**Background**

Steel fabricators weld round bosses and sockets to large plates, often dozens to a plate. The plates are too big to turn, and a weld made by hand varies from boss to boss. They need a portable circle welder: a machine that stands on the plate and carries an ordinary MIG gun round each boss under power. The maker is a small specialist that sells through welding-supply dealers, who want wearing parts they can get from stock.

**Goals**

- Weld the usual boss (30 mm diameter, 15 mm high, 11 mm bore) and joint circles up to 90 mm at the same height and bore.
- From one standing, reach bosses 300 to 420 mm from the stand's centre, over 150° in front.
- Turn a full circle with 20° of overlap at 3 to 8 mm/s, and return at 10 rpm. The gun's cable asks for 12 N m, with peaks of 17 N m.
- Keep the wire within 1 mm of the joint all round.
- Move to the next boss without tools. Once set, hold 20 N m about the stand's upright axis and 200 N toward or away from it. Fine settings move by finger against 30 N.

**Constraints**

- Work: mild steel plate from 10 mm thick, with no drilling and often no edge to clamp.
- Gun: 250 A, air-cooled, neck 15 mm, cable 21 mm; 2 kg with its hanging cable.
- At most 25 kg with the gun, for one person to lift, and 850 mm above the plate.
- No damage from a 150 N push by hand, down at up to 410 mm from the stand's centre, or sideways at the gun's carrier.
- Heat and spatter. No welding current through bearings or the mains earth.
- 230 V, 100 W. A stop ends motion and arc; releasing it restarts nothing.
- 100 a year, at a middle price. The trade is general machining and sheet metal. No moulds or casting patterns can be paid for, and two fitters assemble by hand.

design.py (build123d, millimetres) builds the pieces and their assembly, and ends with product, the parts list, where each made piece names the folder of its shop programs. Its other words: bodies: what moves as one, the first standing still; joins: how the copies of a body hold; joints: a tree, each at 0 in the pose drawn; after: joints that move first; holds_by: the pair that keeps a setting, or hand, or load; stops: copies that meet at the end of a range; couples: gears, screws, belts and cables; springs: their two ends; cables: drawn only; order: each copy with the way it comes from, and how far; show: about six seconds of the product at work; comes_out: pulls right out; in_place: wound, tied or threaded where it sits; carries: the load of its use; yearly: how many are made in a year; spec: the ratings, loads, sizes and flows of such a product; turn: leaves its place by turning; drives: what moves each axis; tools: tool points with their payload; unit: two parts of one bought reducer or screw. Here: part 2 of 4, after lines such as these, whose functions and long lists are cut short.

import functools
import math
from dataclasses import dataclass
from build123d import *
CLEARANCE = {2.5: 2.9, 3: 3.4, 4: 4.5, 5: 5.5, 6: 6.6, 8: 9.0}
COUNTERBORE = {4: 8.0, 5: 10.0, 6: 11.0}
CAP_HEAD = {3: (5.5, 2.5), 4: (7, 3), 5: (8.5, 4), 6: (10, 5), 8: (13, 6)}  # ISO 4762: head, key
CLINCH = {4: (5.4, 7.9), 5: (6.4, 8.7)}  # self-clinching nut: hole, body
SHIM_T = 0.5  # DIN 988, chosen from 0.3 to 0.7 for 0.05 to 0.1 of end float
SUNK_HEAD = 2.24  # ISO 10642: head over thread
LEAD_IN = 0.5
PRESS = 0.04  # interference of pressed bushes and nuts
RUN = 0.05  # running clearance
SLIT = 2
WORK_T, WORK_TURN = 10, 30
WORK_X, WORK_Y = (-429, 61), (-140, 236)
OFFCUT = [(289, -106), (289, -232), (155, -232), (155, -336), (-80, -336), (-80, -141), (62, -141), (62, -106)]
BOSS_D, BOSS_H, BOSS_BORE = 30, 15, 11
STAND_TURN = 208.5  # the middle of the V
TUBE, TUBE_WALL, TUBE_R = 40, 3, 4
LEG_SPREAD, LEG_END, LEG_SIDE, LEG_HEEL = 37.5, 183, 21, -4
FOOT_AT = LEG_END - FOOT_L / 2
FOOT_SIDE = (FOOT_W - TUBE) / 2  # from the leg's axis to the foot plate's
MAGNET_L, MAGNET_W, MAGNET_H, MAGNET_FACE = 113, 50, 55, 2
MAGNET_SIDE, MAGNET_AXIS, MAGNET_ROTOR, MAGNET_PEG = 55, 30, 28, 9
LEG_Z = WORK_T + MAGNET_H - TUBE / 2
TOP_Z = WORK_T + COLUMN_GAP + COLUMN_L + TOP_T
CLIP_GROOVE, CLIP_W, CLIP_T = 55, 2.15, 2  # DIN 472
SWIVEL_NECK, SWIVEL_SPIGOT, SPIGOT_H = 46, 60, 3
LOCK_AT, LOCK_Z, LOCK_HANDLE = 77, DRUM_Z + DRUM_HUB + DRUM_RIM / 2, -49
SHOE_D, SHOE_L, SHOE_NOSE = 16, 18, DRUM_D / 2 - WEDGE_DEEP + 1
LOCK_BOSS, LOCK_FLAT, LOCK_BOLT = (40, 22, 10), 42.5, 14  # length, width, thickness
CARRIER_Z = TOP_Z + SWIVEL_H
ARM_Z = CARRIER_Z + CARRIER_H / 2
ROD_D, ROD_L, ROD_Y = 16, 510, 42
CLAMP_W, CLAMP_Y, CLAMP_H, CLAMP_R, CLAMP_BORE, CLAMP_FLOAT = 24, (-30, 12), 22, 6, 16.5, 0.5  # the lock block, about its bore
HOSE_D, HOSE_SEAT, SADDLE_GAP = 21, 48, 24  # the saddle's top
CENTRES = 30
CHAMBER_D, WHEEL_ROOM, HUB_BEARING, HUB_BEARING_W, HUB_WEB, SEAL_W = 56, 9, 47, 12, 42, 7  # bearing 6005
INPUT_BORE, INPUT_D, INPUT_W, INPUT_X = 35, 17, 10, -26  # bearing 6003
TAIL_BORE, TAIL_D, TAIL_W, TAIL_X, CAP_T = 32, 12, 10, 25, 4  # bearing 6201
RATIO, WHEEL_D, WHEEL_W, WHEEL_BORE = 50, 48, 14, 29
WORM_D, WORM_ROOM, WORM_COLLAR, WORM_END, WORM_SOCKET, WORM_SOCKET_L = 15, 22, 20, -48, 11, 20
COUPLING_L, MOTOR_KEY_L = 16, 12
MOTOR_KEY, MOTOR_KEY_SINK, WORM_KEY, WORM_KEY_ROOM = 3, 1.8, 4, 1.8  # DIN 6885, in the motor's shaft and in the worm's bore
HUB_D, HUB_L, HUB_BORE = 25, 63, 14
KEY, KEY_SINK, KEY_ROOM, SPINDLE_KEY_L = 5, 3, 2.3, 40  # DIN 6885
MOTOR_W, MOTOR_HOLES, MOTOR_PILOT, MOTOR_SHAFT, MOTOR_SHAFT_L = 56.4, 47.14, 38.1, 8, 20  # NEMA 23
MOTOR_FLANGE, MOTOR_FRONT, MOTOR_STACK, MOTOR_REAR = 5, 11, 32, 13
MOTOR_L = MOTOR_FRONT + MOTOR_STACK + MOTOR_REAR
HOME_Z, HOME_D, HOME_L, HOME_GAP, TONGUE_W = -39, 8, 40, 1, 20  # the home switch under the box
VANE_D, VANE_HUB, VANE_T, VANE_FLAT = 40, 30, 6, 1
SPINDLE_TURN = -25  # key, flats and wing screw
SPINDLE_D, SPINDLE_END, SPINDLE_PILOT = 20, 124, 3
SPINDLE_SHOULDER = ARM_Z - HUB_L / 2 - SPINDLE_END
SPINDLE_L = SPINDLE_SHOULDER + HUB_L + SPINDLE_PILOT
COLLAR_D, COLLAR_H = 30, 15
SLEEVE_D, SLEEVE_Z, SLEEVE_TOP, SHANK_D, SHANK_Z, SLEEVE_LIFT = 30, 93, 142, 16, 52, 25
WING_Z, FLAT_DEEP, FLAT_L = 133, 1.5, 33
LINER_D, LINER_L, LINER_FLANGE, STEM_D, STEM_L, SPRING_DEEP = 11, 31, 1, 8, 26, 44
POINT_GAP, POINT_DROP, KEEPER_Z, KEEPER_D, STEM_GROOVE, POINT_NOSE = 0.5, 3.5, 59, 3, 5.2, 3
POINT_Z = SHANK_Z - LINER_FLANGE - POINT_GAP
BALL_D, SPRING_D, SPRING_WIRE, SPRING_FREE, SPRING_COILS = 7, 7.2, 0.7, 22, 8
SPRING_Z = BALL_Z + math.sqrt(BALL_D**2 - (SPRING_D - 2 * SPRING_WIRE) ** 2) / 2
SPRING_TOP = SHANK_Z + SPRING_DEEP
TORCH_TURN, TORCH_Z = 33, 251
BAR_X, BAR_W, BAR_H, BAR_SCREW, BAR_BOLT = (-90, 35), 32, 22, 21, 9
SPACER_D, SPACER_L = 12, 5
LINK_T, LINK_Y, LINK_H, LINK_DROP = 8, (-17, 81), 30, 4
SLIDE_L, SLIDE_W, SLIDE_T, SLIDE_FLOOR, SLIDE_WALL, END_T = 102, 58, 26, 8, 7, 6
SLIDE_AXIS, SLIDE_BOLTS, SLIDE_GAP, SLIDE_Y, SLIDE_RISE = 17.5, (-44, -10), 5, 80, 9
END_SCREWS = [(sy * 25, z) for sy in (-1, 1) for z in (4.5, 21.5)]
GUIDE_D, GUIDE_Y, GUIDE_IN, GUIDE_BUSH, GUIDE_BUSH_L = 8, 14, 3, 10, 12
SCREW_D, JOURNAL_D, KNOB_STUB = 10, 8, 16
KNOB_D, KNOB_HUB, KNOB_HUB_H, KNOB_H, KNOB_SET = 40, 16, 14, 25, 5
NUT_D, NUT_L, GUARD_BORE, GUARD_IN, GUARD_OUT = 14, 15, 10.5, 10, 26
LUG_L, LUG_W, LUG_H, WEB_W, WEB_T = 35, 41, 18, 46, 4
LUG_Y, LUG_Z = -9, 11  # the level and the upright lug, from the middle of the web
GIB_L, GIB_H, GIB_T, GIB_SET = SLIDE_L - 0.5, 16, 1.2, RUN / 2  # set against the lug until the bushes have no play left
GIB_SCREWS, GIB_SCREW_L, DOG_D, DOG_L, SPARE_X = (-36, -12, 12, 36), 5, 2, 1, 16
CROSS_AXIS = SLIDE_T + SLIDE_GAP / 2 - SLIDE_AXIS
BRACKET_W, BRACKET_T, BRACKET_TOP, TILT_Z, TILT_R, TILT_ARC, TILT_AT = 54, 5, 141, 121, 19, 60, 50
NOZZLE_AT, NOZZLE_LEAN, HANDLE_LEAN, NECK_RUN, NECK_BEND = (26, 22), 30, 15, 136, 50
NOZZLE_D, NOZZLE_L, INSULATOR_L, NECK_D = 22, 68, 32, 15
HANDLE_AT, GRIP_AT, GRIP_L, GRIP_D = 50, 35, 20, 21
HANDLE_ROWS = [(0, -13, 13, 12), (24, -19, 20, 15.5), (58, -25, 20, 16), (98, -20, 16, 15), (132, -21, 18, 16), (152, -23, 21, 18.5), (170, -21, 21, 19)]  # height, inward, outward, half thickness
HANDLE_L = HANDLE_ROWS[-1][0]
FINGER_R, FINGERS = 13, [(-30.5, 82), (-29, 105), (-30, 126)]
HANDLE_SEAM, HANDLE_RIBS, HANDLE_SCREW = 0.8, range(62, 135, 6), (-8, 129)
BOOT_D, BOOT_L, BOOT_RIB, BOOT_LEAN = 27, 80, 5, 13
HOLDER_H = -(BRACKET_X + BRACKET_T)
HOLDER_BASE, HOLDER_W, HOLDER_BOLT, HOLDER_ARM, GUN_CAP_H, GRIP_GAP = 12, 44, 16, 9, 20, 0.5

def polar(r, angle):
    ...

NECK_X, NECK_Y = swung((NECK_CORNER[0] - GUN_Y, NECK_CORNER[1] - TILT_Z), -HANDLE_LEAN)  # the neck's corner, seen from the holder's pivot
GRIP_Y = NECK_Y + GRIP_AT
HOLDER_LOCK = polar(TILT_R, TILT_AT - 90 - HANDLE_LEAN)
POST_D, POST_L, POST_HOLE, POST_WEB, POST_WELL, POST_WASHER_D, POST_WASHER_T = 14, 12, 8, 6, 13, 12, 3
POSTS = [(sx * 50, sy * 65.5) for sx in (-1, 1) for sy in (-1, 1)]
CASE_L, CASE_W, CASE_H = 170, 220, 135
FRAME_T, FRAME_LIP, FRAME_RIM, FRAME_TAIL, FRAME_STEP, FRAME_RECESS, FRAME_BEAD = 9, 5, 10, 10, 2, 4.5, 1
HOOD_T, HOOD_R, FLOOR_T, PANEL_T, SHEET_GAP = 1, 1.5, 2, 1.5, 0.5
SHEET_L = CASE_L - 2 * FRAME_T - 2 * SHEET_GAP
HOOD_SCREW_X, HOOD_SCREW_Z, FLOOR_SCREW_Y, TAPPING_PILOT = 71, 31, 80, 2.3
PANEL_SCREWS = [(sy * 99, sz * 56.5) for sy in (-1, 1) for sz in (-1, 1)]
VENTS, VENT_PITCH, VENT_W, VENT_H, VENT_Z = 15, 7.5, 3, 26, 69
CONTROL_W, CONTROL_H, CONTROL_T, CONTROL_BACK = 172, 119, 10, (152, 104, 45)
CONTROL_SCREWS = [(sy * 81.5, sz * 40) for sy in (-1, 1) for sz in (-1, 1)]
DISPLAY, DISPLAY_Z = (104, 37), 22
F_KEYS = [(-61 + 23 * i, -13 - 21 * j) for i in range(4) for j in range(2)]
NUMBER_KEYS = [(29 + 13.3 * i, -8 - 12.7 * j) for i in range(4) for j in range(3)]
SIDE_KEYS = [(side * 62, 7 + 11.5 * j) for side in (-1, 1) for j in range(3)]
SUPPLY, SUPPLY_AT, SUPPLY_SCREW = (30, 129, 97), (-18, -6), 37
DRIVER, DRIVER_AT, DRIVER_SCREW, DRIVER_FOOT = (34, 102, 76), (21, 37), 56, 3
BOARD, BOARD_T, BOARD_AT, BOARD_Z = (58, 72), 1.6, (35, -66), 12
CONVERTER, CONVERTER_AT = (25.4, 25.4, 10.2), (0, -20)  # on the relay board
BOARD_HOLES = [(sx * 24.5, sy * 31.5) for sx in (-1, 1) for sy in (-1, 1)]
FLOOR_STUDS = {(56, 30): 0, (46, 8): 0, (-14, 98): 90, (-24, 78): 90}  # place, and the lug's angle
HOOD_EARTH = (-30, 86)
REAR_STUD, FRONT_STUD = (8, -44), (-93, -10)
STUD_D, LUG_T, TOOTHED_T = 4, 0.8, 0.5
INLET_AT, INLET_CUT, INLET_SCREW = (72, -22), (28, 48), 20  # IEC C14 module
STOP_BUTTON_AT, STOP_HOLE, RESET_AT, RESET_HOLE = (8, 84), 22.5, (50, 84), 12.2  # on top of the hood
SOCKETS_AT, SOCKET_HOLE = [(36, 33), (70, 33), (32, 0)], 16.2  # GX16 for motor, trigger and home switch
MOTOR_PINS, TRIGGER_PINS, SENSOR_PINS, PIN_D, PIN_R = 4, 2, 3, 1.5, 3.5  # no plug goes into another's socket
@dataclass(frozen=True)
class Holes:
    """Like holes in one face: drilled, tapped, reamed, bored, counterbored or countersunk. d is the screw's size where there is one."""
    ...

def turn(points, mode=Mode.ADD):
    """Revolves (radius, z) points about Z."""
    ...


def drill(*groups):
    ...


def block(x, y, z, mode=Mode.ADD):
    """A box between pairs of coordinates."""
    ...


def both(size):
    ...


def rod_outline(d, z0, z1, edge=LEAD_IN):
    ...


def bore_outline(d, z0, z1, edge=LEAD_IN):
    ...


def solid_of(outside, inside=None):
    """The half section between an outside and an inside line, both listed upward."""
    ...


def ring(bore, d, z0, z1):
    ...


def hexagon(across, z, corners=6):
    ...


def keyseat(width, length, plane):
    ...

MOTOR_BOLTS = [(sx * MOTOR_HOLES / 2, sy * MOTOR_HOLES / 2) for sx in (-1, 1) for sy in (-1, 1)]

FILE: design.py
WORM_OUTSIDE = [*rod_outline(INPUT_D, WORM_END, 0)[:2], (INPUT_D / 2, INPUT_X), (WORM_COLLAR / 2, INPUT_X), (WORM_COLLAR / 2, INPUT_X + 3), (WORM_D / 2, INPUT_X + 3),
                (WORM_D / 2, TAIL_X), (TAIL_D / 2, TAIL_X), *rod_outline(TAIL_D, 0, TAIL_X + TAIL_W)[2:]]
WORM_BORE = Holes("reamed", "-Z", [(0, 0, WORM_END)], WORM_SOCKET, WORM_SOCKET_L)
MOTOR_KEY_FOOT = MOTOR_SHAFT / 2 - MOTOR_KEY_SINK
WORM_KEYWAY = WORM_SOCKET / 2 + WORM_KEY_ROOM
MOTOR_KEY_H, STEP_KEY_L = WORM_KEYWAY - MOTOR_KEY_FOOT - 0.2, MOTOR_KEY_L - MOTOR_KEY


def make_worm():  # hardened and ground; drawn at its pitch diameter, without its thread
    with BuildPart() as part:
        turn(solid_of(WORM_OUTSIDE))
        drill(WORM_BORE)
        block((0, WORM_KEYWAY), both(WORM_KEY), (WORM_END, WORM_END + COUPLING_L), Mode.SUBTRACT)
    return part.part


COUPLING_OUTSIDE, COUPLING_INSIDE = rod_outline(WORM_SOCKET - RUN, 0, COUPLING_L, 0.3), bore_outline(MOTOR_SHAFT, 0, COUPLING_L, 0.3)
COUPLING_WINDOW, COUPLING_KEY_SEAT = (WORM_KEY + 0.2, MOTOR_KEY_L + 0.2), Plane((0, 0, COUPLING_L / 2), x_dir=(0, 0, 1), z_dir=(1, 0, 0))


def make_shaft_sleeve():
    with BuildPart() as part:
        turn(solid_of(COUPLING_OUTSIDE, COUPLING_INSIDE))
        extrude(keyseat(*COUPLING_WINDOW, COUPLING_KEY_SEAT), WORM_SOCKET, mode=Mode.SUBTRACT)
    return part.part


def make_motor_key():  # stepped: its foot sits in the motor's shaft, and its head reaches through the sleeve into the worm
    with BuildPart() as part:
        block(both(STEP_KEY_L), both(MOTOR_KEY), (0, MOTOR_KEY_SINK))
        block(both(STEP_KEY_L), both(WORM_KEY), (MOTOR_KEY_SINK, MOTOR_KEY_H))
    return part.part


def make_worm_wheel():  # throated round the worm; drawn without its teeth
    with BuildPart() as part:
        turn(ring(WHEEL_BORE, WHEEL_D, *both(WHEEL_W)))
        Torus(CENTRES, WORM_D / 2 + 0.2, mode=Mode.SUBTRACT)
    return part.part


HUB_OUTSIDE = [*rod_outline(HUB_D, -HUB_L / 2, 0, 1)[:2], (HUB_D / 2, -WHEEL_ROOM), (WHEEL_BORE / 2, -WHEEL_ROOM), (WHEEL_BORE / 2, WHEEL_ROOM), (HUB_D / 2, WHEEL_ROOM), *rod_outline(HUB_D, 0, HUB_L / 2, 1)[2:]]


def make_wheel_hub():
    with BuildPart() as part:
        turn(solid_of(HUB_OUTSIDE, bore_outline(HUB_BORE, *both(HUB_L))))
        block((0, HUB_BORE / 2 + KEY_ROOM), both(KEY), both(HUB_L), Mode.SUBTRACT)
    return part.part


def motor_outline(z):
    with BuildSketch(Plane.XY.offset(z)) as sketch:
        Rectangle(MOTOR_W, MOTOR_W)
        with Locations(*[(x * 1.19, y * 1.19) for x, y in MOTOR_BOLTS]):
            RectangleRounded(19, 19, 4.5, mode=Mode.SUBTRACT)  # room for the mounting screws
        chamfer([v for v in sketch.vertices() if max(abs(v.X), abs(v.Y)) > MOTOR_W / 2 - 0.01], 1.5)
    return sketch.sketch


MOTOR_BEARING, MOTOR_BEARING_W, ROTOR_D = 22, 7, 36
MOTOR_SEATS = [-1.5 - MOTOR_BEARING_W, 3 - MOTOR_L]
MOTOR_KEY_SEAT = Plane((MOTOR_KEY_FOOT, 0, MOTOR_SHAFT_L - COUPLING_L / 2), x_dir=(0, 0, 1), z_dir=(1, 0, 0))


def make_motor_front():
    with BuildPart() as part:
        extrude(motor_outline(0), -MOTOR_FRONT)
        with BuildSketch():
            RectangleRounded(MOTOR_W, MOTOR_W, 4)
            with Locations(*MOTOR_BOLTS):
                Circle(CLEARANCE[4] / 2, mode=Mode.SUBTRACT)
        extrude(amount=-MOTOR_FLANGE)
        turn(ring(0, MOTOR_PILOT, 0, 1.6))
        turn([(0, 2), (5, 2), (5, -1.5), (MOTOR_BEARING / 2, -1.5), (MOTOR_BEARING / 2, MOTOR_SEATS[0]), (20, MOTOR_SEATS[0]), (20, -MOTOR_FRONT), (0, -MOTOR_FRONT)], Mode.SUBTRACT)
    return part.part


def make_motor_stator():
    with BuildPart() as part:
        extrude(motor_outline(-MOTOR_FRONT), -MOTOR_STACK)
        turn(ring(0, ROTOR_D + 0.4, -MOTOR_FRONT - MOTOR_STACK, -MOTOR_FRONT), Mode.SUBTRACT)
    return part.part


def make_motor_rear():
    top, seat = MOTOR_REAR - MOTOR_L, MOTOR_SEATS[1]
    with BuildPart() as part:
        extrude(motor_outline(top), -MOTOR_REAR)
        turn([(0, top), (20, top), (20, seat + MOTOR_BEARING_W), (MOTOR_BEARING / 2, seat + MOTOR_BEARING_W), (MOTOR_BEARING / 2, seat), (5, seat), (5, -MOTOR_L), (0, -MOTOR_L)], Mode.SUBTRACT)
    return part.part


def make_motor_rotor():
    with BuildPart() as part:
        turn(solid_of(rod_outline(MOTOR_SHAFT, MOTOR_SEATS[1], MOTOR_SHAFT_L)))
        turn(ring(0, 11, MOTOR_SEATS[1] + MOTOR_BEARING_W, MOTOR_SEATS[0]))
        turn(ring(0, ROTOR_D, 1 - MOTOR_FRONT - MOTOR_STACK, -1 - MOTOR_FRONT))
        extrude(keyseat(MOTOR_KEY, MOTOR_KEY_L, MOTOR_KEY_SEAT), MOTOR_KEY, mode=Mode.SUBTRACT)
    return part.part


def make_oil_plug():
    with BuildPart() as part:
        turn([(0, -8), (3.4, -8), (4, -7.4), (4, 0), (7, 0), (7, 2.5), (6.3, 3.2), (0, 3.2)])
        extrude(hexagon(5, 3.2), -4, mode=Mode.SUBTRACT)
    return part.part


# ================================================================ spindle and tip
SPINDLE_OUTSIDE = [*rod_outline(SPINDLE_D - RUN, 0, SPINDLE_SHOULDER), ((HUB_BORE - 0.03) / 2, SPINDLE_SHOULDER), *rod_outline(HUB_BORE - 0.03, 0, SPINDLE_L)[2:]]
SPINDLE_THREAD = Holes("tapped", "+Z", [(0, 0, SPINDLE_L)], 6, 14)
SPINDLE_KEY_SEAT = Plane((HUB_BORE / 2 - KEY_SINK, 0, SPINDLE_SHOULDER + 25), x_dir=(0, 0, 1), z_dir=(1, 0, 0))
FLAT_X, FLAT_Z = SPINDLE_D / 2 - FLAT_DEEP, WING_Z - 2.5 - SPINDLE_END
VANE_Z = ARM_Z + HOME_Z - VANE_T / 2 - SPINDLE_END


def make_spindle():
    with BuildPart() as part:
        turn(solid_of(SPINDLE_OUTSIDE))
        drill(SPINDLE_THREAD)
        extrude(keyseat(KEY, SPINDLE_KEY_L, SPINDLE_KEY_SEAT), KEY, mode=Mode.SUBTRACT)
        block((FLAT_X, SPINDLE_D), both(SPINDLE_D), (FLAT_Z, FLAT_Z + FLAT_L), Mode.SUBTRACT)  # for the wing screw
        block((SPINDLE_D / 2 - VANE_FLAT, SPINDLE_D), both(SPINDLE_D), (VANE_Z, VANE_Z + VANE_T), Mode.SUBTRACT)  # for the vane's screw
    return part.part


VANE_BORE = Holes("reamed", "+Z", [(0, 0, VANE_T)], SPINDLE_D, VANE_T, True)
VANE_THREAD = Holes("tapped", "+X", [(VANE_HUB / 2, 0, VANE_T / 2)], 3, (VANE_HUB - SPINDLE_D) / 2 + VANE_FLAT, True)


def vane_outline():
    with BuildSketch() as sketch:
        Circle(VANE_D / 2)
        Rectangle(VANE_D, VANE_D, rotation=-SPINDLE_TURN, align=(Align.CENTER, Align.MIN), mode=Mode.INTERSECT)
        Circle(VANE_HUB / 2)
    return sketch.sketch


def make_home_vane():  # covers the home switch for half a turn: one edge is the orbit's zero, the other lies at 180 degrees each way
    with BuildPart() as part:
        extrude(vane_outline(), VANE_T)
        drill(VANE_BORE, VANE_THREAD)
    return part.part


COLLAR_SINK = 8
COLLAR_OUTSIDE = rod_outline(COLLAR_D, 0, COLLAR_H)
COLLAR_INSIDE = [*bore_outline(HUB_BORE, 0, 1)[:2], (HUB_BORE / 2, SPINDLE_PILOT + 0.5), (CLEARANCE[6] / 2, SPINDLE_PILOT + 0.5), (CLEARANCE[6] / 2, COLLAR_SINK),
                 (COUNTERBORE[6] / 2, COLLAR_SINK), (COUNTERBORE[6] / 2, COLLAR_H)]


def make_collar():
    with BuildPart() as part:
        turn(solid_of(COLLAR_OUTSIDE, COLLAR_INSIDE))
    return part.part


SLEEVE_L = SLEEVE_TOP - SHANK_Z
SLEEVE_OUTSIDE = [*rod_outline(SHANK_D, 0, 1)[:2], (SHANK_D / 2, SLEEVE_Z - SHANK_Z), *rod_outline(SLEEVE_D, SLEEVE_Z - SHANK_Z, SLEEVE_L, 1)]
SLEEVE_BORE = Holes("bored", "+Z", [(0, 0, SLEEVE_L)], SPINDLE_D, SLEEVE_TOP - SPINDLE_END + SLEEVE_LIFT)
SLEEVE_SOCKET = Holes("reamed", "-Z", [(0, 0, 0)], LINER_D, LINER_L + 1)
SLEEVE_SPRING = Holes("drilled", "-Z", SLEEVE_SOCKET.spots, STEM_D, SPRING_DEEP, True)
SLEEVE_WING = Holes("tapped", "+X", [(SLEEVE_D / 2, 0, WING_Z - SHANK_Z)], 5, SLEEVE_D / 2 - FLAT_X, True)
SLEEVE_KEEPER = Holes("tapped", "+Y", [(0, SHANK_D / 2, KEEPER_Z - SHANK_Z)], KEEPER_D, 3, True)


def make_tip_sleeve():
    with BuildPart() as part:
        turn(solid_of(SLEEVE_OUTSIDE))
        drill(SLEEVE_BORE, SLEEVE_SOCKET, SLEEVE_SPRING, SLEEVE_WING, SLEEVE_KEEPER)
    return part.part


LINER_OUTSIDE = [(SHANK_D / 2, -LINER_FLANGE), (SHANK_D / 2, 0), ((LINER_D + PRESS) / 2, 0), *rod_outline(LINER_D + PRESS, 0, LINER_L)[2:]]
LINER_BORE = Holes("reamed", "-Z", [(0, 0, -LINER_FLANGE)], STEM_D, LINER_FLANGE + LINER_L, True)
LINER_KEEPER = Holes("drilled", "+Y", SLEEVE_KEEPER.spots, CLEARANCE[KEEPER_D], SHANK_D / 2, True)


def make_tip_liner():  # bears the weld's heat and leads it into the sleeve; pinned by the keeper screw, and reamed again in place
    with BuildPart() as part:
        turn(solid_of(LINER_OUTSIDE))
        drill(LINER_BORE, LINER_KEEPER)
    return part.part


def cone_z(d):
    """Where the 60 degree point is d across, when it sits in a boss."""
    return WORK_T + BOSS_H - POINT_Z + (d - BOSS_BORE) / 2 / math.tan(math.radians(30))


POINT_OUTSIDE = [(POINT_NOSE / 2, cone_z(POINT_NOSE)), (SHANK_D / 2, cone_z(SHANK_D)), *rod_outline(SHANK_D, 0, 0)[2:], ((STEM_D - RUN) / 2, 0), *rod_outline(STEM_D - RUN, 0, STEM_L)[2:]]
POINT_GROOVE = (KEEPER_Z - POINT_Z - KEEPER_D / 2 - 1, KEEPER_Z - POINT_Z + KEEPER_D / 2 + POINT_DROP)


def make_centring_point():
    with BuildPart() as part:
        turn(solid_of(POINT_OUTSIDE))
        turn(ring(STEM_GROOVE, STEM_D, *POINT_GROOVE), Mode.SUBTRACT)
    return part.part


def make_tip_spring():
    with BuildPart() as part:
        turn(ring(SPRING_D - 2 * SPRING_WIRE, SPRING_D, 0, SPRING_TOP - SPRING_Z))
    return part.part


WING_STUD = 20


def make_wing_screw():
    """M5, American form: z = 0 is its tip."""
    with BuildPart() as part:
        turn([(0, 0), (2.2, 0), (2.5, 0.3), (2.5, WING_STUD), (4.5, WING_STUD), (3.5, WING_STUD + 6), (0, WING_STUD + 6)])
        with BuildSketch(Plane.XZ):
            for side in (-1, 1):
                SlotCenterPoint((side * 4.5, WING_STUD + 6), (side * 7, WING_STUD + 9.5), 5)
        extrude(amount=1.1, both=True)
    return part.part


# ================================================================ torch slides
BAR_BORE = Holes("reamed", "+Z", [(0, 0, BAR_H / 2)], SPINDLE_D, BAR_H, True)
BAR_HEAD = Holes("counterbored", "-Y", [(BAR_SCREW, -BAR_W / 2, 0)], 6, BAR_W / 2, True, 6.5)
BAR_THREAD = Holes("tapped", "-Y", [(BAR_SCREW, 0, 0)], 6, BAR_W / 2, True)
BAR_END = Holes("tapped", "-X", [(BAR_X[0], sy * BAR_BOLT, 0) for sy in (-1, 1)], 6, 14)


def make_torch_bar():
    with BuildPart() as part:
        block(BAR_X, both(BAR_W), both(BAR_H))
        drill(BAR_BORE, BAR_HEAD, BAR_THREAD, BAR_END)
        block((0, BAR_X[1]), both(SLIT), both(BAR_H), Mode.SUBTRACT)
    return part.part


LINK_SCREWS = Holes("drilled", "-X", [(-LINK_T, y, 0) for y in (-BAR_BOLT, BAR_BOLT, *[SLIDE_Y + x for x in SLIDE_BOLTS])], CLEARANCE[6], LINK_T, True)


def make_link_plate():
    with BuildPart() as part:
        block((-LINK_T, 0), LINK_Y, (-LINK_H / 2 - LINK_DROP, LINK_H / 2 - LINK_DROP))
        drill(LINK_SCREWS)
    return part.part


SPACER_OUTSIDE, SPACER_INSIDE = rod_outline(SPACER_D, 0, SPACER_L), [(CLEARANCE[6] / 2, 0), (CLEARANCE[6] / 2, SPACER_L)]


def make_link_spacer():
    with BuildPart() as part:
        turn(solid_of(SPACER_OUTSIDE, SPACER_INSIDE))
    return part.part


SLIDE_THREADS = Holes("tapped", "-Z", [(x, 0, 0) for x in SLIDE_BOLTS], 6, SLIDE_FLOOR, True)
SLIDE_ENDS = [Holes("tapped", way, [(sx * SLIDE_L / 2, y, z) for y, z in END_SCREWS], 3, 7) for way, sx in (("+X", 1), ("-X", -1))]
SLIDE_GIB = Holes("tapped", "+Y", [(x, SLIDE_W / 2, SLIDE_AXIS) for x in GIB_SCREWS], 3, SLIDE_WALL, True)
SLIDE_SPARES = Holes("tapped", "+Y", [(sx * SPARE_X, SLIDE_W / 2, SLIDE_FLOOR / 2) for sx in (-1, 1)], 3, 6)


def make_slide_body():
    with BuildPart() as part:
        block(both(SLIDE_L), both(SLIDE_W), (0, SLIDE_T))
        block(both(SLIDE_L), both(SLIDE_W - 2 * SLIDE_WALL), (SLIDE_FLOOR, SLIDE_T), Mode.SUBTRACT)
        drill(SLIDE_THREADS, *SLIDE_ENDS, SLIDE_GIB, SLIDE_SPARES)
    return part.part


def make_gib():  # hangs on the points of its screws, and presses the carriage against the guide rods
    with BuildPart() as part:
        with BuildSketch():
            RectangleRounded(GIB_L, GIB_H, 1)
            with Locations(*[(x, 0) for x in GIB_SCREWS]):
                Circle(DOG_D / 2 + 0.1, mode=Mode.SUBTRACT)
        extrude(amount=GIB_T)
    return part.part


def make_gib_screw():
    """ISO 4028 with the short dog point, which ends inside the gib: z = 0 is its shoulder."""
    with BuildPart() as part:
        turn([(0, -DOG_L), (DOG_D / 2, -DOG_L), (DOG_D / 2, 0), (1.5, 0), (1.5, GIB_SCREW_L - DOG_L), (0, GIB_SCREW_L - DOG_L)])
        extrude(hexagon(1.5, GIB_SCREW_L - DOG_L), -1.2, mode=Mode.SUBTRACT)
    return part.part


END_HOLES = Holes("countersunk", "+Z", [(y, z, END_T) for y, z in END_SCREWS], 3, END_T, True)
END_JOURNAL = Holes("reamed", "-Z", [(0, SLIDE_AXIS, 0)], JOURNAL_D, END_T, True)
END_GUIDES = Holes("bored", "-Z", [(sy * GUIDE_Y, SLIDE_AXIS, 0) for sy in (-1, 1)], GUIDE_D, GUIDE_IN + 0.2)


def make_slide_end():
    with BuildPart() as part:
        block(both(SLIDE_W), (0, SLIDE_T), (0, END_T))
        drill(END_HOLES, END_JOURNAL, END_GUIDES)
    return part.part


GUIDE_L = SLIDE_L + 2 * GUIDE_IN
GUIDE_OUTSIDE = rod_outline(GUIDE_D, 0, GUIDE_L)


def make_guide_rod():
    with BuildPart() as part:
        turn(solid_of(GUIDE_OUTSIDE))
    return part.part


THREAD_END, SCREW_TOP, JOURNAL = SLIDE_L / 2 - SHIM_T - RUN, SLIDE_L / 2 + END_T + KNOB_STUB, JOURNAL_D - RUN
SCREW_OUTSIDE = [*rod_outline(JOURNAL, -SLIDE_L / 2 - END_T, 0)[:2], (JOURNAL / 2, -THREAD_END), *rod_outline(SCREW_D, -THREAD_END, THREAD_END), (JOURNAL / 2, THREAD_END), *rod_outline(JOURNAL, 0, SCREW_TOP)[2:]]
KNOB_Z = SLIDE_L / 2 + END_T + 1
KNOB_FLAT = JOURNAL_D / 2 - 1


def make_lead_screw():
    with BuildPart() as part:
        turn(solid_of(SCREW_OUTSIDE))
        block((KNOB_FLAT, JOURNAL_D), both(JOURNAL_D), (KNOB_Z + 1, SCREW_TOP), Mode.SUBTRACT)  # for the knob's set screw
    return part.part


NUT_OUTSIDE, NUT_INSIDE = rod_outline(NUT_D + PRESS, 0, NUT_L), bore_outline(SCREW_D, 0, NUT_L, 0.3)


def make_lead_nut():
    with BuildPart() as part:
        turn(solid_of(NUT_OUTSIDE, NUT_INSIDE))
    return part.part


GUARD_OUTSIDE, GUARD_INSIDE = rod_outline(NUT_D + PRESS, 0, GUARD_IN + GUARD_OUT), [(GUARD_BORE / 2, 0), (GUARD_BORE / 2, GUARD_IN + GUARD_OUT)]


def make_screw_guard():  # keeps spatter off the screw, shuts the nut in, and ends the travel toward the work
    with BuildPart() as part:
        turn(solid_of(GUARD_OUTSIDE, GUARD_INSIDE))
    return part.part


CROSS_NUTS = [Holes("bored", "-Y", [(-CROSS_AXIS, LUG_Y - LUG_L / 2, 0)], NUT_D, NUT_L + GUARD_IN), Holes("bored", "+Z", [(CROSS_AXIS, 0, LUG_Z + LUG_L / 2)], NUT_D, NUT_L + GUARD_IN)]
CROSS_WAYS = [Holes("drilled", nut.way, nut.spots, SCREW_D + 1, LUG_L, True) for nut in CROSS_NUTS]
CROSS_GUIDES = [Holes("reamed", "-Y", [(-CROSS_AXIS, LUG_Y - LUG_L / 2, s * GUIDE_Y) for s in (-1, 1)], GUIDE_BUSH, LUG_L, True),
                Holes("reamed", "+Z", [(CROSS_AXIS, s * GUIDE_Y, LUG_Z + LUG_L / 2) for s in (-1, 1)], GUIDE_BUSH, LUG_L, True)]


def make_cross_carriage():
    with BuildPart() as part:
        Box(WEB_T, WEB_W, SLIDE_W)
        block((-WEB_T / 2 - LUG_H, 0), (LUG_Y - LUG_L / 2, LUG_Y + LUG_L / 2), both(LUG_W))  # runs in the level slide
        block((-WEB_T / 2 - LEAD_IN, 0), (LUG_Y - LUG_L / 2, -WEB_W / 2), both(LUG_W), Mode.SUBTRACT)
        block((0, WEB_T / 2 + LUG_H), both(LUG_W), (LUG_Z - LUG_L / 2, LUG_Z + LUG_L / 2))  # runs in the upright slide
        drill(*CROSS_NUTS, *CROSS_WAYS, *CROSS_GUIDES)
    return part.part


KNOB_THREAD = Holes("tapped", "+X", [(KNOB_HUB / 2, 0, KNOB_SET)], 4, KNOB_HUB / 2 - KNOB_FLAT, True)


def make_knob():
    with BuildPart() as part:
        with BuildSketch(Plane.XY.offset(KNOB_HUB_H)) as star:
            Circle(KNOB_D / 2)
            with PolarLocations(KNOB_D / 2 + 7.5, 5):
                Circle(11.5, mode=Mode.SUBTRACT)
            fillet(star.vertices(), 3)
        extrude(amount=KNOB_H - KNOB_HUB_H)
        chamfer(part.faces().sort_by(Axis.Z)[-1].edges(), 1.2)
        turn(ring(0, KNOB_HUB, 0, KNOB_HUB_H))
        turn(ring(0, JOURNAL_D, 0, KNOB_STUB), Mode.SUBTRACT)
        turn(ring(0, 15, KNOB_H - 2, KNOB_H), Mode.SUBTRACT)
        drill(KNOB_THREAD)
    return part.part


def make_knob_cap():
    with BuildPart() as part:
        turn(solid_of(rod_outline(15, KNOB_H - 2, KNOB_H, 0.4)))
    return part.part


BRACKET_HOLES = [(0, 0), *[(0, TORCH_Z + SLIDE_RISE + x - TILT_Z) for x in SLIDE_BOLTS]]


def make_tilt_bracket():
    with BuildPart() as part:
        with BuildSketch() as plate:
            Rectangle(BRACKET_W, BRACKET_TOP, align=(Align.CENTER, Align.MIN))
            fillet(plate.vertices().group_by(Axis.Y)[-1], 3)
            Circle(BRACKET_W / 2)
            with Locations(*BRACKET_HOLES):
                Circle(CLEARANCE[6] / 2, mode=Mode.SUBTRACT)
            with BuildLine() as track:
                CenterArc((0, 0), TILT_R, -90 - TILT_ARC, 2 * TILT_ARC)
            SlotArc(track.line.edge(), CLEARANCE[5], mode=Mode.SUBTRACT)
        extrude(amount=BRACKET_T)
    return part.part


HOLDER_OUTLINE = [(HOLDER_LOCK[0] + HOLDER_ARM, HOLDER_LOCK[1] - HOLDER_ARM, 8), (HOLDER_LOCK[0] + HOLDER_ARM, GRIP_Y - GRIP_L / 2 - 10, 8), (NECK_X + HOLDER_W / 2, GRIP_Y - GRIP_L / 2, 0),
                  (NECK_X + HOLDER_W / 2, GRIP_Y + GRIP_L / 2, 0), (NECK_X - HOLDER_W / 2, GRIP_Y + GRIP_L / 2, 0), (NECK_X - HOLDER_W / 2, -4, 8), (HOLDER_LOCK[0] - 4, HOLDER_LOCK[1] - HOLDER_ARM, 8)]  # x, y, corner
HOLDER_PIVOT = Holes("tapped", "-Z", [(0, 0, 0)], 6, HOLDER_BASE, True)
HOLDER_SET = Holes("tapped", "-Z", [(*HOLDER_LOCK, 0)], 5, HOLDER_BASE, True)
HOLDER_THREADS = Holes("tapped", "+Z", [(NECK_X + sx * HOLDER_BOLT, GRIP_Y, HOLDER_H - GRIP_GAP) for sx in (-1, 1)], 5, 11)


def make_gun_holder():
    with BuildPart() as part:
        with BuildSketch() as base:
            Polygon(*[corner[:2] for corner in HOLDER_OUTLINE], align=None)
            for x, y, r in HOLDER_OUTLINE:
                if r:
                    fillet(base.vertices().sort_by_distance((x, y, 0))[0], r)
        extrude(amount=HOLDER_BASE)
        block((NECK_X - HOLDER_W / 2, NECK_X + HOLDER_W / 2), (GRIP_Y - GRIP_L / 2, GRIP_Y + GRIP_L / 2), (0, HOLDER_H - GRIP_GAP))
        with Locations(Plane.XZ.offset(-GRIP_Y) * Pos(NECK_X, HOLDER_H)):
            Cylinder(GRIP_D / 2, GRIP_L, mode=Mode.SUBTRACT)
        drill(HOLDER_PIVOT, HOLDER_SET, HOLDER_THREADS)
    return part.part


GUN_CAP_HOLES = Holes("drilled", "+Z", [(sx * HOLDER_BOLT, 0, GUN_CAP_H) for sx in (-1, 1)], CLEARANCE[5], GUN_CAP_H, True)


def make_gun_cap():
    with BuildPart() as part:
        block(both(HOLDER_W), both(GRIP_L), (GRIP_GAP, GUN_CAP_H))
        with Locations(Plane.XZ):
            Cylinder(GRIP_D / 2, GRIP_L, mode=Mode.SUBTRACT)
        drill(GUN_CAP_HOLES)
    return part.part


SHELL_D, SHELL_L, SHELL_WAIST = GRIP_D + 3.5, GRIP_L + 4, GRIP_L + 0.1


def make_gun_liner():  # a flanged half shell that insulates the neck
    with BuildPart() as part:
        turn(ring(NECK_D, SHELL_D, *both(SHELL_L)))
        turn(ring(GRIP_D, SHELL_D, *both(SHELL_WAIST)), Mode.SUBTRACT)
        block((-SHELL_D, GRIP_GAP), both(SHELL_D), both(SHELL_L), Mode.SUBTRACT)
    return part.part


# ================================================================ MIG gun
def make_gun_nozzle():
    r = NOZZLE_D / 2
    with BuildPart() as part:
        turn([(r - 3, 0), (r - 1, 0), (r, 8), (r, 38), (r - 0.8, 39), (r, 40), (r, NOZZLE_L), (NECK_D / 2, NOZZLE_L), (NECK_D / 2, 44), (r - 2, 44), (r - 2, 8)])
        with Locations((0, 0, 54)):
            with PolarLocations(r, 8):
                Box(1.6, 1, 22, mode=Mode.SUBTRACT)  # grip flutes
    return part.part


def make_gun_insulator():
    r = NOZZLE_D / 2
    with BuildPart() as part:
        turn([(NECK_D / 2, 0), (r - 0.5, 0), (r - 0.5, 16), (r - 1.5, 16), (r - 1.5, 17), (r - 0.5, 17), (r - 1, INSULATOR_L), (NECK_D / 2, INSULATOR_L)])
    return part.part


def make_gun_neck():
    """Wire, contact tip, diffuser and swan neck: z = 0 is the nozzle's mouth."""
    lean = polar(HANDLE_AT + 8, 90 + NOZZLE_LEAN + HANDLE_LEAN)
    with BuildPart() as part:
        with BuildLine(Plane.XZ):
            FilletPolyline((0, 44), (0, NECK_RUN), (lean[0], NECK_RUN + lean[1]), radius=NECK_BEND)
        with BuildSketch(Plane.XY.offset(44)):
            Circle(NECK_D / 2)
        sweep()
        turn([(0, -6), (0.6, -6), (0.6, 2), (2, 2), (3, 6), (3, 24), (5.5, 24), (5.5, 44), (0, 44)])
    return part.part


BOOT_FOOT = Pos(0, 0, HANDLE_L - 6) * Rot(0, BOOT_LEAN, 0)


def handle_skin(inset):
    with BuildPart() as part:
        for z, inward, outward, half in HANDLE_ROWS:
            with BuildSketch(Plane.XY.offset(z)):
                with Locations(((inward + outward) / 2, 0)):
                    RectangleRounded(outward - inward - 2 * inset, 2 * (half - inset), 0.85 * half - inset)
        loft()
    return part.part


def make_gun_handle():
    with BuildPart() as part:
        add(handle_skin(0))
        block(both(2 * HANDLE_AT), both(HANDLE_SEAM), (0, HANDLE_L), Mode.SUBTRACT)  # between its two shells
        for z in HANDLE_RIBS:
            block((9, HANDLE_AT), both(HANDLE_AT), (z, z + 2), Mode.SUBTRACT)  # ribs on its back
        add(handle_skin(HANDLE_SEAM))
        with BuildSketch(Plane.XZ.offset(-12)):
            with Locations(HANDLE_SCREW):
                Circle(3)
        extrude(amount=-HANDLE_AT, mode=Mode.SUBTRACT)  # well of the screw that joins them
        with BuildSketch(Plane.XZ):
            with Locations(*FINGERS):
                Circle(FINGER_R)
        extrude(amount=HANDLE_AT, both=True, mode=Mode.SUBTRACT)
        turn(ring(0, NECK_D, 0, 8), Mode.SUBTRACT)
        with Locations(BOOT_FOOT):
            Cylinder(BOOT_D / 2, 20, align=(Align.CENTER, Align.CENTER, Align.MIN), mode=Mode.SUBTRACT)
    return part.part

def make_gun_boot():
    """The coiled guard over the cable."""
    r = BOOT_D / 2
    with BuildPart() as part:
        with BuildSketch(Plane.XZ):
            Polygon((0, 0), (r - 2, 0), (r - 2, BOOT_L), (0, BOOT_L), align=None)
            with Locations(*[(r - 2.2, z + BOOT_RIB / 2) for z in range(0, BOOT_L, BOOT_RIB)]):
                Circle(2.2)
        revolve(axis=Axis.Z)
    return part.part


TAPE_L, TAPE_T, TAPE_LEADS = 24, 0.8, 7


def make_cable_tape():
    """Binds the thin leads to the torch cable; they lie toward +x."""
    with BuildPart() as part:
        with BuildSketch():
            with Locations((TAPE_LEADS / 2, 0)):
                SlotCenterToCenter(TAPE_LEADS, HOSE_D + 2 * TAPE_T)
                SlotCenterToCenter(TAPE_LEADS, HOSE_D, mode=Mode.SUBTRACT)
        extrude(amount=TAPE_L / 2, both=True)
    return part.part


SPLICE_D, SPLICE_L, TRIGGER_LEAD = 7, 16, 4


def make_lead_splice():
    """Taped joint, where the case's trigger lead meets the gun's own."""
    with BuildPart() as part:
        turn(solid_of(rod_outline(SPLICE_D, *both(SPLICE_L), 1), [(TRIGGER_LEAD / 2, z) for z in both(SPLICE_L)]))
    return part.part


def make_torch_connector():  # Euro connector
    with BuildPart() as part:
        turn([(0, 0), (13, 0), (15, 35), (20, 45), (20, 70), (25, 70), (25, 92), (17, 92), (17, 100), (0, 100)])
    return part.part


# ================================================================ control case
POST_SPIGOT, POST_TOP = POST_HOLE - 0.2, POST_L + POST_WEB - 0.5
POST_OUTSIDE = [*rod_outline(POST_D, 0, POST_L), (POST_SPIGOT / 2, POST_L), *rod_outline(POST_SPIGOT, POST_L, POST_TOP, 0.3)[2:]]
POST_INSIDE = [(CLEARANCE[5] / 2, 0), (CLEARANCE[5] / 2, POST_TOP)]
POST_WASHER = (CLEARANCE[5], POST_WASHER_D, 0, POST_WASHER_T)  # bore, outside, from, to


def make_case_post():  # insulates the case from the stand, so that no welding current takes the earth wire
    with BuildPart() as part:
        turn(solid_of(POST_OUTSIDE, POST_INSIDE))
    return part.part


def make_post_washer():  # insulates the screw's head
    with BuildPart() as part:
        turn(ring(*POST_WASHER))
    return part.part


FLOOR_W = CASE_W - 2 * FRAME_STEP - 2 * SHEET_GAP
FLOOR_SCREWS = [(sx * HOOD_SCREW_X, sy * FLOOR_SCREW_Y) for sx in (-1, 1) for sy in (-1, 1)]
SUPPLY_SCREWS = [(SUPPLY_AT[0], SUPPLY_AT[1] + sy * SUPPLY_SCREW) for sy in (-1, 1)]
STANDOFFS = [(BOARD_AT[0] + x, BOARD_AT[1] + y) for x, y in BOARD_HOLES]
DRIVER_SCREWS = [(DRIVER_AT[0], DRIVER_AT[1] + sy * DRIVER_SCREW) for sy in (-1, 1)]
FLOOR_CUTS = [(POSTS, CLINCH[5][0]), (DRIVER_SCREWS, CLINCH[4][0]), (FLOOR_SCREWS + SUPPLY_SCREWS, CLEARANCE[3]), (STANDOFFS, 4.2), (list(FLOOR_STUDS), STUD_D)]


def make_case_floor():
    with BuildPart() as part:
        with BuildSketch():
            RectangleRounded(SHEET_L, FLOOR_W, 1)
            for spots, d in FLOOR_CUTS:
                with Locations(*spots):
                    Circle(d / 2, mode=Mode.SUBTRACT)
        extrude(amount=FLOOR_T)
    return part.part


HOOD_Y, HOOD_Z = CASE_W / 2 - FRAME_STEP, CASE_H - FRAME_STEP  # inside
HOOD_CUTS = [(HOOD_EARTH, CLEARANCE[4]), (STOP_BUTTON_AT, STOP_HOLE), (RESET_AT, RESET_HOLE)]


def make_case_hood():
    with BuildPart() as part:
        with BuildSketch(Plane.YZ):
            RectangleRounded(2 * (HOOD_Y + HOOD_T), 2 * (HOOD_Z + HOOD_T), HOOD_R + HOOD_T)
            RectangleRounded(2 * HOOD_Y, 2 * HOOD_Z, HOOD_R, mode=Mode.SUBTRACT)
            Rectangle(CASE_W, CASE_H, align=(Align.CENTER, Align.MIN), mode=Mode.INTERSECT)
        extrude(amount=SHEET_L / 2, both=True)
        with BuildSketch(Plane.XZ):
            with Locations((0, VENT_Z)):
                with GridLocations(VENT_PITCH, 0, VENTS, 1):
                    SlotOverall(VENT_H, VENT_W, rotation=90)
            with Locations((-HOOD_SCREW_X, HOOD_SCREW_Z), (HOOD_SCREW_X, HOOD_SCREW_Z)):
                Circle(CLEARANCE[3] / 2)
        extrude(amount=CASE_W, both=True, mode=Mode.SUBTRACT)
        drill(*[Holes("drilled", "+Z", [(*at, HOOD_Z + HOOD_T)], d, HOOD_T, True) for at, d in HOOD_CUTS])
    return part.part


def make_case_frame():
    """z = 0 is its outer face, and z runs into the case."""
    screw_z = CASE_L / 2 - HOOD_SCREW_X
    with BuildPart() as part:
        with BuildSketch():
            RectangleRounded(CASE_W - 2 * FRAME_BEAD, CASE_H - 2 * FRAME_BEAD, 3 - FRAME_BEAD)
        extrude(amount=FRAME_T / 2)
        chamfer(part.faces().sort_by(Axis.Z)[0].edges(), 1)
        with BuildSketch(Plane.XY.offset(FRAME_T / 2)):
            RectangleRounded(CASE_W, CASE_H, 3)
        extrude(amount=FRAME_T / 2)
        with BuildSketch(Plane.XY.offset(FRAME_T)):
            RectangleRounded(CASE_W - 2 * FRAME_STEP, CASE_H - 2 * FRAME_STEP, 2.5)
        extrude(amount=FRAME_TAIL)  # carries hood and floor
        with BuildSketch():
            RectangleRounded(CASE_W - 2 * FRAME_LIP, CASE_H - 2 * FRAME_LIP, 1.5)
        extrude(amount=FRAME_RECESS, mode=Mode.SUBTRACT)
        with BuildSketch():
            Rectangle(CASE_W - 2 * FRAME_RIM, CASE_H - 2 * FRAME_RIM)
            with Locations(*PANEL_SCREWS):
                Circle(5, mode=Mode.SUBTRACT)
        extrude(amount=FRAME_T + FRAME_TAIL, mode=Mode.SUBTRACT)
        drill(Holes("drilled", "-Z", [(*spot, FRAME_RECESS) for spot in PANEL_SCREWS], TAPPING_PILOT, FRAME_T + FRAME_TAIL, True),
              Holes("drilled", "-Y", [(sx * FLOOR_SCREW_Y, -CASE_H / 2, screw_z) for sx in (-1, 1)], TAPPING_PILOT, FRAME_RIM, True),
              *[Holes("drilled", way, [(sx * CASE_W / 2, HOOD_SCREW_Z - CASE_H / 2, screw_z)], TAPPING_PILOT, FRAME_RIM, True) for way, sx in (("+X", 1), ("-X", -1))])
    return part.part


PANEL = (CASE_W - 2 * FRAME_LIP - 2 * SHEET_GAP, CASE_H - 2 * FRAME_LIP - 2 * SHEET_GAP, 1.5)  # width, height, corner
FRONT_CUTS, FRONT_WINDOW = [(PANEL_SCREWS + CONTROL_SCREWS, CLEARANCE[3]), ([FRONT_STUD], STUD_D)], ((0, 0), (CONTROL_BACK[0] + 1, CONTROL_BACK[1] + 1))
INLET_SCREWS = [(INLET_AT[0] + sx * INLET_SCREW, INLET_AT[1]) for sx in (-1, 1)]
REAR_CUTS = [(PANEL_SCREWS + INLET_SCREWS, CLEARANCE[3]), (SOCKETS_AT, SOCKET_HOLE), ([REAR_STUD], STUD_D)]
REAR_WINDOW = (INLET_AT, INLET_CUT)


def panel(cuts, window):
    with BuildPart() as part:
        with BuildSketch():
            RectangleRounded(*PANEL)
            for spots, d in cuts:
                with Locations(*spots):
                    Circle(d / 2, mode=Mode.SUBTRACT)
            with Locations(window[0]):
                RectangleRounded(*window[1], 1, mode=Mode.SUBTRACT)
        extrude(amount=PANEL_T)
    return part.part


def make_front_panel():
    return panel(FRONT_CUTS, FRONT_WINDOW)


def make_rear_panel():
    return panel(REAR_CUTS, REAR_WINDOW)


CONTROL_THREADS = Holes("tapped", "-Z", [(*spot, 0) for spot in CONTROL_SCREWS], 3, 5.5)
KEYPAD, KEYPAD_Z = (CONTROL_W - 6, CONTROL_H - 6, 2), CONTROL_T - 1


def make_controller():
    with BuildPart() as part:
        with BuildSketch():
            RectangleRounded(CONTROL_W, CONTROL_H, 3)
        extrude(amount=CONTROL_T)
        chamfer(part.faces().sort_by(Axis.Z)[-1].edges(), 2)
        with BuildSketch(Plane.XY.offset(KEYPAD_Z - 1)):
            RectangleRounded(KEYPAD[0] - 20, KEYPAD[1] - 20, 2)
        extrude(amount=1, mode=Mode.SUBTRACT)
        with BuildSketch(Plane.XY.offset(KEYPAD_Z)):
            RectangleRounded(*KEYPAD)
        extrude(amount=1, mode=Mode.SUBTRACT)
        with BuildSketch():
            RectangleRounded(*CONTROL_BACK[:2], 2)
        extrude(amount=-CONTROL_BACK[2])
        block(both(100), (36, 48), (-CONTROL_BACK[2] - 8, -CONTROL_BACK[2]))  # terminal strip
        drill(CONTROL_THREADS)
    return part.part


def key_tops():
    with BuildSketch(Plane.XY.offset(KEYPAD_Z)) as sketch:
        with Locations(*NUMBER_KEYS):
            Circle(5.3)
        with Locations(*SIDE_KEYS):
            RectangleRounded(14, 10, 1.5)
    return sketch.sketch


def make_keypad():
    with BuildPart() as part:
        with BuildSketch(Plane.XY.offset(KEYPAD_Z)):
            RectangleRounded(*KEYPAD)
            with Locations((0, DISPLAY_Z)):
                Rectangle(*DISPLAY, mode=Mode.SUBTRACT)
        extrude(amount=1)
        extrude(key_tops(), 1, mode=Mode.SUBTRACT)
        with BuildSketch(Plane.XY.offset(CONTROL_T)):
            with Locations(*F_KEYS):
                RectangleRounded(17, 14, 2)
                RectangleRounded(14.6, 11.6, 1, mode=Mode.SUBTRACT)
        extrude(amount=0.7)
    return part.part


def make_key_mat():
    with BuildPart() as part:
        with BuildSketch(Plane.XY.offset(KEYPAD_Z - 1)):
            RectangleRounded(KEYPAD[0] - 20, KEYPAD[1] - 20, 2)
            with Locations((0, DISPLAY_Z)):
                Rectangle(*DISPLAY, mode=Mode.SUBTRACT)
        extrude(amount=1)
        extrude(key_tops(), 1.7)
    return part.part


def make_display():
    with BuildPart() as part:
        block(both(DISPLAY[0]), (DISPLAY_Z - DISPLAY[1] / 2, DISPLAY_Z + DISPLAY[1] / 2), (KEYPAD_Z - 1, KEYPAD_Z + 0.5))
    return part.part


SUPPLY_THREADS = Holes("tapped", "-Z", [(0, sy * SUPPLY_SCREW, 0) for sy in (-1, 1)], 3, 5)


def make_power_supply():
    w, l, h = SUPPLY
    with BuildPart() as part:
        block(both(w), both(l), (0, h))
        block((2, w / 2), (l / 2 - 14, l / 2), (4, h), Mode.SUBTRACT)  # the step over its terminals
        with Locations(Plane.YZ.offset(w / 2) * Pos(-8, h / 2)):
            with GridLocations(9, 40, 10, 2):
                Box(4, 32, 2, mode=Mode.SUBTRACT)
        drill(SUPPLY_THREADS)
    return part.part


def make_stepper_driver():
    w, l, h = DRIVER
    with BuildPart() as part:
        block(both(w), both(l), (0, h - 10))
        with BuildSketch():
            Rectangle(w, 2 * DRIVER_SCREW + 6)
            with GridLocations(0, 2 * DRIVER_SCREW + 6, 1, 2):
                SlotCenterToCenter(6, CLEARANCE[4], rotation=90, mode=Mode.SUBTRACT)
        extrude(amount=DRIVER_FOOT)
        for y in [(-46, -14), (18, 44)]:
            block((-2, 10), y, (h - 10, h))  # terminal plugs
        with Locations((-w / 2, 0, h / 2 - 3)):
            with GridLocations(0, 8, 1, 12):
                Box(14, 5, h - 14, mode=Mode.SUBTRACT)  # cooling fins
    return part.part


def make_relay_board():
    with BuildPart() as part:
        with BuildSketch():
            Rectangle(*BOARD)
            with Locations(*BOARD_HOLES):
                Circle(1.6, mode=Mode.SUBTRACT)
        extrude(amount=BOARD_T)
    return part.part


def make_converter():
    w, l, h = CONVERTER
    with BuildPart() as part:
        block(both(w), both(l), (0, h))
    return part.part


INLET_THREADS = Holes("tapped", "-Z", [(sx * INLET_SCREW, 0, 0) for sx in (-1, 1)], 3, 4, True)
INLET_DEEP, INLET_MOUTH, INLET_Y = 24, (24, 16), -12


def make_mains_inlet():
    with BuildPart() as part:
        with BuildSketch():
            RectangleRounded(2 * INLET_SCREW + 8, INLET_CUT[1] + 8, 4)
        extrude(amount=4)
        with BuildSketch():
            RectangleRounded(INLET_CUT[0] - 0.5, INLET_CUT[1] - 0.5, 1.5)
        extrude(amount=-INLET_DEEP)
        block(both(INLET_MOUTH[0]), (INLET_Y - INLET_MOUTH[1] / 2, INLET_Y + INLET_MOUTH[1] / 2), (-12, 4), Mode.SUBTRACT)
        block(both(22), (0, 7), (4, 5))  # fuse drawer
        block(both(18), (11, 22), (4, 8))  # rocker
        drill(INLET_THREADS)
    return part.part


def make_cord_plug():  # IEC C13
    with BuildPart() as part:
        block(both(INLET_MOUTH[0] + PRESS), both(INLET_MOUTH[1] + PRESS), (-12, 4))
        for z, wide, high in [(4, 27, 19), (38, 16, 14)]:
            with BuildSketch(Plane.XY.offset(z)):
                RectangleRounded(wide, high, 3)
        loft()
        turn(ring(0, 10, 38, 50))
    return part.part


def make_mains_plug():
    with BuildPart() as part:
        turn([(0, 0), (6, 0), (7, 14), (16, 26), (17, 40), (0, 40)])
        with Locations((0, 0, 49)):
            with PolarLocations(8, 3):
                Box(6, 1.5, 18)
    return part.part


def gx_socket(pins):
    with BuildPart() as part:
        turn([(0, -PANEL_T - 12), (8, -PANEL_T - 12), (8, 0), (9.5, 0), (9.5, 2), (8, 2), (8, 8), (6, 8), (6, 0), (0, 0)])
        with BuildSketch():
            with PolarLocations(PIN_R, pins):
                Circle(PIN_D / 2)
        extrude(amount=6)
    return part.part


def gx_plug(pins):
    with BuildPart() as part:
        turn([(0, 0), (6, 0), (6, 8), (8, 8), (8, 2.5), (9.3, 2.5), (9.3, 12), (7.5, 12), (7.5, 26), (5, 36), (0, 36)])
        with BuildSketch():
            with PolarLocations(PIN_R, pins):
                Circle(PIN_D / 2)
        extrude(amount=7, mode=Mode.SUBTRACT)
    return part.part


def make_socket():
    return gx_socket(MOTOR_PINS)


def make_socket_plug():
    return gx_plug(MOTOR_PINS)


def make_trigger_socket():
    return gx_socket(TRIGGER_PINS)


def make_trigger_plug():
    return gx_plug(TRIGGER_PINS)


def make_sensor_socket():
    return gx_socket(SENSOR_PINS)


def make_sensor_plug():
    return gx_plug(SENSOR_PINS)


def make_stop_button():
    with BuildPart() as part:
        turn([(0, -HOOD_T - 38), (9, -HOOD_T - 38), (9, -HOOD_T - 14), (11, -HOOD_T - 14), (11, 0), (14, 0), (14, 7), (7, 7), (7, 14), (20, 14), (20, 20), (13, 25), (0, 26)])
    return part.part


def make_reset_button():
    with BuildPart() as part:
        turn([(0, -HOOD_T - 18), (5, -HOOD_T - 18), (5, -HOOD_T - 10), (6, -HOOD_T - 10), (6, 0), (7.5, 0), (7.5, 2), (4.5, 2), (4.5, 4.5), (0, 4.5)])
    return part.part


# ================================================================ work
def make_work_plate():
    with BuildPart() as part:
        block(WORK_X, WORK_Y, (0, WORK_T))
    return part.part


def make_offcut():
    with BuildPart() as part:
        with BuildSketch():
            Polygon(*OFFCUT[::-1], align=None)
        extrude(amount=WORK_T)
    return part.part


def make_boss():
    with BuildPart() as part:
        turn([(BOSS_BORE / 2, 0), (BOSS_D / 2, 0), *rod_outline(BOSS_D, 0, BOSS_H, 1)[2:], (BOSS_BORE / 2, BOSS_H)])
    return part.part


# ================================================================ standard parts
def shank(d, length, top=0):
    return [(0, -length), (0.38 * d, -length), (d / 2, 0.12 * d - length), (d / 2, top)]


@functools.cache
def cap_screw(d, length):
    head, key = CAP_HEAD[d]
    with BuildPart() as part:
        turn([*shank(d, length), (head / 2, 0), (head / 2, 0.9 * d), (0.45 * head, d), (0, d)])
        extrude(hexagon(key, d), -0.55 * d, mode=Mode.SUBTRACT)
    return part.part


@functools.cache
def sunk_screw(d, length):
    head = SUNK_HEAD * d
    with BuildPart() as part:
        turn([*shank(d, length, (d - head) / 2), (head / 2, 0), (0, 0)])
        extrude(hexagon({3: 2, 4: 2.5, 5: 3, 6: 4}[d], 0), -0.44 * d, mode=Mode.SUBTRACT)
    return part.part


@functools.cache
def pan_screw(d, length, head, high):
    with BuildPart() as part:
        turn([*shank(d, length), (head / 2, 0), (head / 2, 0.4 * high), (0.43 * head, 0.75 * high), (0.28 * head, high), (0, high)])
        with Locations((0, 0, high)):
            Box(0.5 * head, 0.2 * d, 1.1 * high, mode=Mode.SUBTRACT)
            Box(0.2 * d, 0.5 * head, 1.1 * high, mode=Mode.SUBTRACT)
    return part.part


@functools.cache
def set_screw(d, length):
    with BuildPart() as part:
        turn([*shank(d, length), (0, 0)])
        extrude(hexagon(d / 2, 0), -1.95, mode=Mode.SUBTRACT)
    return part.part


@functools.cache
def nut(d, across, high):
    bevel = 0.062 * across
    with BuildPart() as part:
        extrude(hexagon(across, 0), high)
        turn([(d / 2, 0), (across / 2, 0), (0.578 * across, bevel), (0.578 * across, high - bevel), (across / 2, high), (d / 2, high)], Mode.INTERSECT)
    return part.part


@functools.cache
def plain_ring(bore, d, high):
    with BuildPart() as part:
        turn(ring(bore, d, 0, high))
    return part.part


@functools.cache
def clinch_nut(d):
    hole, body = CLINCH[d]
    with BuildPart() as part:
        turn(ring(d, body, 0, 2))
        turn(ring(d, hole, -0.9, 0))
    return part.part


def shim(bore, d):
    """DIN 988, at the middle of its tolerances."""
    return plain_ring(bore + 0.1, d - 0.2, SHIM_T)


def inner_ring(bore, d, width):
    return plain_ring(bore, round(bore + 0.32 * (d - bore), 1), width)


def outer_ring(bore, d, width):
    return plain_ring(round(bore + 0.32 * (d - bore), 1) + 0.4, d, width)


def raced_rings(bore, d, width):
    """Inner and outer ring of a ball bearing; its balls are drawn as a bead on the inner ring"""
    track, ball = (bore + d) / 4, 0.14 * (d - bore)
    with BuildPart() as inner:
        turn(ring(bore, 2 * track - ball, 0, width))
        with Locations((0, 0, width / 2)):
            Torus(track, ball)
    with BuildPart() as outer:
        turn(ring(2 * track - ball + 0.4, d, 0, width))
        with Locations((0, 0, width / 2)):
            Torus(track, ball + 0.02, mode=Mode.SUBTRACT)
    return inner.part, outer.part


@functools.cache
def lip_seal(shaft, d, width):
    """z = 0 is the oil side. Rim and lip are drawn as fitted, without their interference"""
    with BuildPart() as part:
        turn([(d / 2, 0), (d / 2, width), (shaft / 2 + 0.5, width), (shaft / 2, 0.3 * width), (shaft / 2, 0.15 * width), (shaft / 2 + 1.2, 0.15 * width), (shaft / 2 + 1.4, width - 1.3),
              (d / 2 - 1, width - 1.3), (d / 2 - 1, 0)])
    return part.part


def parallel_key(width, high, length):
    with BuildPart() as part:
        extrude(keyseat(width, length, Plane.XY), high)
    return part.part


def make_circlip():
    with BuildPart() as part:
        turn(ring(SWIVEL_NECK + 1, CLIP_GROOVE, 0, CLIP_T))
        block((0, CLIP_GROOVE), both(12), (0, CLIP_T), Mode.SUBTRACT)
    return part.part


def dowel(d, length):
    with BuildPart() as part:
        turn(solid_of(rod_outline(d, 0, length, d / 10)))
    return part.part


def make_ball():
    with BuildPart() as part:
        Sphere(BALL_D / 2)
    return part.part


def make_earth_lug():
    with BuildPart() as part:
        with BuildSketch():
            Circle(4.5)
            Rectangle(5, 14, align=(Align.CENTER, Align.MIN))
            Circle(2.15, mode=Mode.SUBTRACT)
        extrude(amount=LUG_T)
        block(both(5), (8, 14), (0, 4))
    return part.part


def make_earth_stud():
    with BuildPart() as part:
        turn(solid_of([(STUD_D / 2, 0), *rod_outline(STUD_D, 0, 10, 0.45)[2:]]))
    return part.part


# ================================================================ where the groups stand
def facing(origin, x, z):
    return Plane(origin, x_dir=x, z_dir=z).location


def spot(place, *point):
    return list((place * Pos(*point)).position)


def way(place, *direction):
    return list((place * Pos(*direction)).position - place.position)


STAND = Rot(0, 0, STAND_TURN)
LEGS = {side: STAND * Rot(0, 0, side * LEG_SPREAD) * Pos(0, side * LEG_SIDE, LEG_Z) for side in (-1, 1)}
FEET = [LEGS[side] * Pos(FOOT_AT, side * FOOT_SIDE, TUBE / 2) * Rot(0, 0, 90 - 90 * side) for side in (-1, 1)]
MAGNETS = [LEGS[side] * Pos(FOOT_AT - MAGNET_FACE / 2, side * MAGNET_SIDE, TUBE / 2 - MAGNET_H) for side in (-1, 1)]
SWITCHES = [place * facing((MAGNET_L / 2, 0, MAGNET_AXIS), (0, 1, 0), (1, 0, 0)) for place in MAGNETS]
PIVOT = STAND * Pos(0, 0, TOP_Z)
SWIVEL = Pos(0, 0, TOP_Z)
CARRIER = Pos(0, 0, CARRIER_Z)
SHOE = SWIVEL * Rot(0, 0, LOCK_AT) * facing((SHOE_NOSE, 0, LOCK_Z), (0, 1, 0), (1, 0, 0))
LOCK = SHOE * Pos(0, 0, LOCK_FLAT - SHOE_NOSE)
CLAMP = Pos(0, -ROD_Y - (CLAMP_BORE - ROD_D) / 2, ARM_Z)
REACH_PAD = facing((0, -ROD_Y - ROD_D / 2, ARM_Z), (0, 0, -1), (0, -1, 0))
